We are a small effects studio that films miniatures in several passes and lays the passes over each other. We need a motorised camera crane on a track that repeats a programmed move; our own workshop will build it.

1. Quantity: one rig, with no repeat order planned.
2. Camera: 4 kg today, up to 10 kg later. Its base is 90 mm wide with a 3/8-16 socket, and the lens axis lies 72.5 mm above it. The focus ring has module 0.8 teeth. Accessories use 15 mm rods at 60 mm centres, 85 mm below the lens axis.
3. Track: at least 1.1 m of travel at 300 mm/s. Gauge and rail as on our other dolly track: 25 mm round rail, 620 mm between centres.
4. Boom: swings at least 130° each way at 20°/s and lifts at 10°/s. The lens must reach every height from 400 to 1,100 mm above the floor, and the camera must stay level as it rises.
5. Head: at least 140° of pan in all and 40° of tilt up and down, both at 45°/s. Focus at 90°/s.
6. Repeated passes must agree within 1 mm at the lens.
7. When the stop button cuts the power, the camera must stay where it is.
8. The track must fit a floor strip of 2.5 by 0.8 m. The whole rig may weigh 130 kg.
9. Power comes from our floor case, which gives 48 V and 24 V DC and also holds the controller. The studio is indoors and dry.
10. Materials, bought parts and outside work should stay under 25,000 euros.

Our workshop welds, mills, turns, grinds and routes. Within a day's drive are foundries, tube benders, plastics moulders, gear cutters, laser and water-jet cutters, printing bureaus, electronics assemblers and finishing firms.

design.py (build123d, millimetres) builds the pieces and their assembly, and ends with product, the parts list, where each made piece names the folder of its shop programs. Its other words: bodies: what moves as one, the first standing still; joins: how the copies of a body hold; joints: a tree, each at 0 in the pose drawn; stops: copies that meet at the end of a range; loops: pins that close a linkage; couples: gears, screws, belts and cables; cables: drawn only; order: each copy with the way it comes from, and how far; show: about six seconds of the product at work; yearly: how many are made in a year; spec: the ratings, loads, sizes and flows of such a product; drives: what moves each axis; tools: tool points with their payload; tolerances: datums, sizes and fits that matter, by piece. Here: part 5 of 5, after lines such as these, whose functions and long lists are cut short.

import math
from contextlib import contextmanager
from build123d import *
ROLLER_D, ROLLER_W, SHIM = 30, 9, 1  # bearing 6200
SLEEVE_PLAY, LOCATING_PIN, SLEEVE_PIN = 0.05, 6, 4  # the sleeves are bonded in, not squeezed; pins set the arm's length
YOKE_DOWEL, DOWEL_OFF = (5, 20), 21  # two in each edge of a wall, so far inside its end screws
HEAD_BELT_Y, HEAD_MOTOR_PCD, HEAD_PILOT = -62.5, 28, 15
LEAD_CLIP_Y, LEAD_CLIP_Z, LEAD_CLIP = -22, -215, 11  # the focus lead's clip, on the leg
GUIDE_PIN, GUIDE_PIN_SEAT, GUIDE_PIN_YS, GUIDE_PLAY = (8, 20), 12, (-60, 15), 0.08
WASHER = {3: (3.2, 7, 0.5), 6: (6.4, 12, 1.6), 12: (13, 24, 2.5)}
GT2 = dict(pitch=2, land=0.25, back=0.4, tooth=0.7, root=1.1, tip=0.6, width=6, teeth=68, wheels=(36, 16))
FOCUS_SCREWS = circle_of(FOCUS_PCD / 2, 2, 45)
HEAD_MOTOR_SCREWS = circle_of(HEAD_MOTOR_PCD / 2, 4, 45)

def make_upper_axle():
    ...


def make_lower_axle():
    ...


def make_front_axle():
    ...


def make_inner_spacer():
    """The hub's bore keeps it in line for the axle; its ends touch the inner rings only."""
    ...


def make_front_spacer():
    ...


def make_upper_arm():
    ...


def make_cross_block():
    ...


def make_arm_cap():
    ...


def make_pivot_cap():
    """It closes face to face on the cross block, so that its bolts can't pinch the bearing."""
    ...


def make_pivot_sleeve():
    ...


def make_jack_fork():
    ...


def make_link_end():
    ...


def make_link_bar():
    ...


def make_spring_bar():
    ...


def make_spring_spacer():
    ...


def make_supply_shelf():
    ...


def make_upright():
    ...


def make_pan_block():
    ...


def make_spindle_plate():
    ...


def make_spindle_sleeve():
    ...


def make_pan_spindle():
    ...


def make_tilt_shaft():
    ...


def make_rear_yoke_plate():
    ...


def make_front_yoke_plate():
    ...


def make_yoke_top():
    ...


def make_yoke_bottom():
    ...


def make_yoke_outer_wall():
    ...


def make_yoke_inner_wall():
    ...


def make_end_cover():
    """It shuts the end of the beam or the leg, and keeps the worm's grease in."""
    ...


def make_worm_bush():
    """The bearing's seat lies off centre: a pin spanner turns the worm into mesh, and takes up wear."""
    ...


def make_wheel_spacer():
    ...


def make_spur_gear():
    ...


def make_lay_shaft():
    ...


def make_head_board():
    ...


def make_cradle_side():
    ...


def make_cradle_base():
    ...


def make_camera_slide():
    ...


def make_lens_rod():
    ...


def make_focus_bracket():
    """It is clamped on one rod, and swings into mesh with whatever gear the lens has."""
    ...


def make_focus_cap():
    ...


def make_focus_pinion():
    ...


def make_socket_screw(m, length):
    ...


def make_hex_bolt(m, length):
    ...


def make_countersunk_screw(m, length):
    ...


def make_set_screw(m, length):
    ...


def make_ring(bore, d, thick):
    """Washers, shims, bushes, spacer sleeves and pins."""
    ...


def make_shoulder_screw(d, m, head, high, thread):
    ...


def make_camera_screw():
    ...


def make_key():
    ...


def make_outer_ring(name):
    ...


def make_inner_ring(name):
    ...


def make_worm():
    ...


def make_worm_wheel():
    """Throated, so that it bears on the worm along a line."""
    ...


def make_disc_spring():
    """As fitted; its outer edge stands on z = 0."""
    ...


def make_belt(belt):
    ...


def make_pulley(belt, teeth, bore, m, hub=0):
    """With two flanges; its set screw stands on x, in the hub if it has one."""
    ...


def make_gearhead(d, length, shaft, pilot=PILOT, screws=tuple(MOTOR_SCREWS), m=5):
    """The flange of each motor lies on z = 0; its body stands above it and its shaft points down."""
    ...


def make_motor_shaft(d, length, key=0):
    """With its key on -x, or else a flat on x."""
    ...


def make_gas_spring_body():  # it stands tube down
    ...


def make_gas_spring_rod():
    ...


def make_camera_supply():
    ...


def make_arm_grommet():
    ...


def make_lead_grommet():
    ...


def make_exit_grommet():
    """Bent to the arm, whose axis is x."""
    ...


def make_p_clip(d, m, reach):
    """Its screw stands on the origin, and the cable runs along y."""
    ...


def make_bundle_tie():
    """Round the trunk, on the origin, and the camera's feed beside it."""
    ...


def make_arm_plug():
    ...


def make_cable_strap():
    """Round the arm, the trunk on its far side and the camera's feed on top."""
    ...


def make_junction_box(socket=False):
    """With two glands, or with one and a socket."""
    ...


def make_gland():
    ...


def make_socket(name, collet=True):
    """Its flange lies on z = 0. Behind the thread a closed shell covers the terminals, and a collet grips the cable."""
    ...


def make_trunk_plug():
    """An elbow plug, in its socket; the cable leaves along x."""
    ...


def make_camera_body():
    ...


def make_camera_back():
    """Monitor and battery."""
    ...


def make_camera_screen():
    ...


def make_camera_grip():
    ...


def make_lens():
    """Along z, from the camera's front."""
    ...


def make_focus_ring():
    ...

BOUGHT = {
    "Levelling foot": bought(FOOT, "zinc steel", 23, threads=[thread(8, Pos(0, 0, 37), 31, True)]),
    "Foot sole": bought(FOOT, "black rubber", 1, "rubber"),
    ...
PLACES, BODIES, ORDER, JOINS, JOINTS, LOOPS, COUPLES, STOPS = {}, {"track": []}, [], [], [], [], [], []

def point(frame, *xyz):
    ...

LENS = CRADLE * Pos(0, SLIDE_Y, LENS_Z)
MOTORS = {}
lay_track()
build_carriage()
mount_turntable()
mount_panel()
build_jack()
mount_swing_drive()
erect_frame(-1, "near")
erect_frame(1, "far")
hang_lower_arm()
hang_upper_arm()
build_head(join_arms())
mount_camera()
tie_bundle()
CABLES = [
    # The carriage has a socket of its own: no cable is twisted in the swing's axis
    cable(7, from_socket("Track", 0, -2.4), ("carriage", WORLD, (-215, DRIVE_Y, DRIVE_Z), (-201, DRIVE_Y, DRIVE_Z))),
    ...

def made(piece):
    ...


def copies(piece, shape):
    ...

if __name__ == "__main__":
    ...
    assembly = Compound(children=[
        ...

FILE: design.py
        *copies("Link end", make_link_end()),  # Link end
        *copies("Outer ring 6004", make_outer_ring("6004")),  # Outer ring 6004
        *copies("Inner ring 6004", make_inner_ring("6004")),  # Inner ring 6004
        *copies("Inner spacer", make_inner_spacer()),  # Inner spacer
        *copies("Link bar", make_link_bar()),  # Link bar
        *copies("Countersunk screw M8x25", make_countersunk_screw(8, 25)),  # Countersunk screw M8x25
        *copies("Spring bar", make_spring_bar()),  # Spring bar
        *copies("Gas spring body", make_gas_spring_body()),  # Gas spring body
        *copies("Gas spring rod", make_gas_spring_rod()),  # Gas spring rod
        *copies("Spring screw", make_shoulder_screw(8, 6, 13, 5.5, 11)),  # Spring screw
        *copies("Lower axle", make_lower_axle()),  # Lower axle
        *copies("Axle washer", make_ring(8.4, 24, 2)),  # Axle washer
        *copies("Socket screw M8x20", make_socket_screw(8, 20)),  # Socket screw M8x20
        *copies("Spring spacer", make_spring_spacer()),  # Spring spacer
        *copies("Socket screw M6x90", make_socket_screw(6, 90)),  # Socket screw M6x90
        *copies("Upper arm", make_upper_arm()),  # Upper arm
        *copies("Pivot sleeve", make_pivot_sleeve()),  # Pivot sleeve
        *copies("Cross block", make_cross_block()),  # Cross block
        *copies("Sleeve pin", make_ring(3.6, LOCATING_PIN, 16)),  # Sleeve pin
        *copies("Pivot cap", make_pivot_cap()),  # Pivot cap
        *copies("Jack fork", make_jack_fork()),  # Jack fork
        *copies("Saddle pin", make_ring(3.6, LOCATING_PIN, 10)),  # Saddle pin
        *copies("Arm cap", make_arm_cap()),  # Arm cap
        *copies("Supply shelf", make_supply_shelf()),  # Supply shelf
        *copies("Camera supply", make_camera_supply()),  # Camera supply
        *copies("Upper axle", make_upper_axle()),  # Upper axle
        *copies("Fork pin", make_ring(0, 12, 80)),  # Fork pin
        *copies("Set screw M5x8", make_set_screw(5, 8)),  # Set screw M5x8
        *copies("Arm grommet", make_arm_grommet()),  # Arm grommet
        *copies("Exit grommet", make_exit_grommet()),  # Exit grommet
        *copies("Arm plug", make_arm_plug()),  # Arm plug
        *copies("Cable strap", make_cable_strap()),  # Cable strap
        *copies("Front axle", make_front_axle()),  # Front axle
        *copies("Front spacer", make_front_spacer()),  # Front spacer
        *copies("Upright", make_upright()),  # Upright
        *copies("Pan block", make_pan_block()),  # Pan block
        *copies("Spindle plate", make_spindle_plate()),  # Spindle plate
        *copies("Spindle sleeve", make_spindle_sleeve()),  # Spindle sleeve
        *copies("Washer M12", make_ring(*WASHER[12])),  # Washer M12
        *copies("Hexagon bolt M12x30", make_hex_bolt(12, 30)),  # Hexagon bolt M12x30
        *copies("Rear yoke plate", make_rear_yoke_plate()),  # Rear yoke plate
        *copies("Worm bush", make_worm_bush()),  # Worm bush
        *copies("Outer ring 7000", make_outer_ring("7000")),  # Outer ring 7000
        *copies("Inner ring 7000", make_inner_ring("7000")),  # Inner ring 7000
        *copies("Set screw M4x12", make_set_screw(4, 12)),  # Set screw M4x12
        *copies("Outer ring 688", make_outer_ring("688")),  # Outer ring 688
        *copies("Inner ring 688", make_inner_ring("688")),  # Inner ring 688
        *copies("Head motor", make_gearhead(40, 88, 5, HEAD_PILOT, HEAD_MOTOR_SCREWS, 3)),  # Head motor
        *copies("Head motor shaft", make_motor_shaft(5, 29)),  # Head motor shaft
        *copies("Washer M3", make_ring(*WASHER[3])),  # Washer M3
        *copies("Socket screw M3x16", make_socket_screw(3, 16)),  # Socket screw M3x16
        *copies("Worm", make_worm()),  # Worm
        *copies("Spur gear", make_spur_gear()),  # Spur gear
        *copies("Disc spring", make_disc_spring()),  # Disc spring
        *copies("Worm shim", make_ring(10, 16, SHIM)),  # Worm shim
        *copies("Lay shaft", make_lay_shaft()),  # Lay shaft
        *copies("Pan spindle", make_pan_spindle()),  # Pan spindle
        *copies("Yoke top", make_yoke_top()),  # Yoke top
        *copies("Outer ring 6805", make_outer_ring("6805")),  # Outer ring 6805
        *copies("Inner ring 6805", make_inner_ring("6805")),  # Inner ring 6805
        *copies("Wheel spacer", make_wheel_spacer()),  # Wheel spacer
        *copies("Key", make_key()),  # Key
        *copies("Worm wheel", make_worm_wheel()),  # Worm wheel
        *copies("Yoke bottom", make_yoke_bottom()),  # Yoke bottom
        *copies("Shaft washer", make_ring(10.5, 30, 2.5)),  # Shaft washer
        *copies("Hexagon bolt M10x16", make_hex_bolt(10, 16)),  # Hexagon bolt M10x16
        *copies("Tilt shaft", make_tilt_shaft()),  # Tilt shaft
        *copies("Cradle side", make_cradle_side()),  # Cradle side
        *copies("Hexagon bolt M8x10", make_hex_bolt(8, 10)),  # Hexagon bolt M8x10
        *copies("Yoke inner wall", make_yoke_inner_wall()),  # Yoke inner wall
        *copies("Socket screw M6x8", make_socket_screw(6, 8)),  # Socket screw M6x8
        *copies("Yoke outer wall", make_yoke_outer_wall()),  # Yoke outer wall
        *copies("Yoke dowel", make_ring(0, *YOKE_DOWEL)),  # Yoke dowel
        *copies("Front yoke plate", make_front_yoke_plate()),  # Front yoke plate
        *copies("End cover", make_end_cover()),  # End cover
        *copies("Lead grommet", make_lead_grommet()),  # Lead grommet
        *copies("Head pulley", make_pulley(GT2, GT2["wheels"][1], 5, 3, 13)),  # Head pulley
        *copies("Set screw M3x4", make_set_screw(3, 4)),  # Set screw M3x4
        *copies("Lay pulley", make_pulley(GT2, GT2["wheels"][0], 8, 3, 18)),  # Lay pulley
        *copies("Head belt", make_belt(GT2)),  # Head belt
        *copies("Head box", make_junction_box(socket=True)),  # Head box
        *copies("Head board", make_head_board()),  # Head board
        *copies("Brass gland", make_gland()),  # Brass gland
        *copies("Trunk socket", make_socket("Head", collet=False)),  # Trunk socket
        *copies("Trunk plug", make_trunk_plug()),  # Trunk plug
        *copies("Lead clip", make_p_clip(5, 4, LEAD_CLIP)),  # Lead clip
        *copies("Set screw M6x16", make_set_screw(6, 16)),  # Set screw M6x16
        *copies("Cradle base", make_cradle_base()),  # Cradle base
        *copies("Camera slide", make_camera_slide()),  # Camera slide
        *copies("Guide pin", make_ring(0, *GUIDE_PIN)),  # Guide pin
        *copies("Lens rod", make_lens_rod()),  # Lens rod
        *copies("Focus bracket", make_focus_bracket()),  # Focus bracket
        *copies("Focus motor", make_gearhead(24, 62, 6, 10, FOCUS_SCREWS, 3)),  # Focus motor
        *copies("Focus motor shaft", make_motor_shaft(6, 26)),  # Focus motor shaft
        *copies("Countersunk screw M3x12", make_countersunk_screw(3, 12)),  # Countersunk screw M3x12
        *copies("Focus pinion", make_focus_pinion()),  # Focus pinion
        *copies("Set screw M3x6", make_set_screw(3, 6)),  # Set screw M3x6
        *copies("Focus cap", make_focus_cap()),  # Focus cap
        *copies("Washer M6", make_ring(*WASHER[6])),  # Washer M6
        *copies("Camera body", make_camera_body()),  # Camera body
        *copies("Camera back", make_camera_back()),  # Camera back
        *copies("Camera screen", make_camera_screen()),  # Camera screen
        *copies("Camera grip", make_camera_grip()),  # Camera grip
        *copies("Lens", make_lens()),  # Lens
        *copies("Focus ring", make_focus_ring()),  # Focus ring
        *copies("Camera screw", make_camera_screw()),  # Camera screw
        *copies("Bundle tie", make_bundle_tie()),  # Bundle tie
    ])

product = {
    "name": "Motion control camera rig",
    "yearly": 1,  # a one-off
    "pieces": {piece: BOUGHT.get(piece) or made(piece) for piece in PLACES},
    "bodies": BODIES,
    "joins": JOINS,
    "joints": JOINTS,
    "stops": STOPS,
    "loops": LOOPS,
    "couples": COUPLES,
    "drives": [
        {"joint": "track", "by": MOTORS["track"], "rated": 150, "peak": 390, "speed": 300, "brake": True},
        {"joint": "swing", "by": MOTORS["swing"], "rated": 40, "peak": 70, "speed": 20, "brake": False},
        {"joint": "lift", "by": MOTORS["lift"], "rated": 600, "peak": 770, "speed": 10, "brake": True},
        {"joint": "pan", "by": MOTORS["pan"], "rated": 10, "peak": 20, "speed": 45, "brake": False},  # 339:1; both worms lock themselves at rest, and give 15 N m lasting even at a friction of 0.15
        {"joint": "tilt", "by": MOTORS["tilt"], "rated": 15, "peak": 20, "speed": 45, "brake": False},
        {"joint": "focus", "by": MOTORS["focus"], "rated": 0.5, "peak": 1.1, "speed": 90, "brake": False},
    ],
    "tools": [{"on": "Camera slide-1", "at": point(LENS, 0, 0, 0), "payload_kg": 10}],
    # The controller, its six servo amplifiers and the stop buttons stand in a floor case, which plugs into five sockets, each with a key of its own. No mains reaches the rig.
    # 48 V, 15 A, fused in that case, through its safety relay: a stop button opens it, and drops the 24 V of the lift's and the track's brake with it. The sockets' shells earth the frame and the cables' screens.
    # 24 V, 3 A, fused in that case: lift brake 0.5 A, track brake 0.33 A, camera adapter 0.75 A, focus motor 0.6 A, switches and lamps 0.2 A. Each encoder has 8 cores to its amplifier: 5 V, 0 V, and pairs for A, B and index.
    # Every switch sends 24 V while it is clear. A limit, a broken core, a blown fuse or a pulled plug all send 0 V, which stops that axis.
    # Track socket, 16 of 16 pins: motor (amplifier 1, 7 A peak, two pins a lead), encoder, brake (brake output; it shares the limits' 0 V), and 24 V, 0 V and signal of both track limits in series.
    # Swing socket, 12 of 12 pins: motor (amplifier 2, 6 A peak, two pins a lead) and encoder.
    # Lift socket, 22 of 22 pins: motor (amplifier 3, 7 A peak, two pins a lead), brake (brake output), the motor's encoder and the screw's. If the two differ by a quarter turn of the screw, the brake drops.
    # Signal socket, 9 of 10 pins: 24 V to the junction board and on, behind its own fuse, to the camera adapter; video and trigger pairs; both lift limits in series (joined in the housing on the jack), the swing's limit and its home switch.
    # Head socket, 30 of 30 pins, and the trunk of screened pairs through the upper arm to the head board: pan and tilt motors (amplifiers 4 and 5, 2 A peak) and focus motor (amplifier 6), 6 cores;
    # their encoders, here without index, 18 cores; 24 V and 0 V; the pan and tilt home switches; two screens.
    # Inside each box every lead ends in a keyed plug on the board; single cores are not drawn
    "cables": CABLES,
    "order": ORDER,
    "tolerances": {"together": [[plate, wall] for plate in ("Rear yoke plate", "Front yoke plate") for wall in ("Yoke top", "Yoke bottom", "Yoke inner wall", "Yoke outer wall")]},
    "show": [
        {"move": {"track": -350, "swing": 25, "lift": -22, "pan": -30, "tilt": 20, "focus": -100}, "seconds": 1.5},
        {"move": {"track": 450, "swing": 85, "lift": 24, "pan": -65, "tilt": -35, "focus": 120}, "seconds": 3},
        {"move": {"track": 0, "swing": 0, "lift": 0, "pan": 0, "tilt": 0, "focus": 0}, "seconds": 1.5},
    ],
    "spec": {"grams": 112000, "volts": 48},  # the mass is an estimate: 90 kg that move, and 22 for the track
}
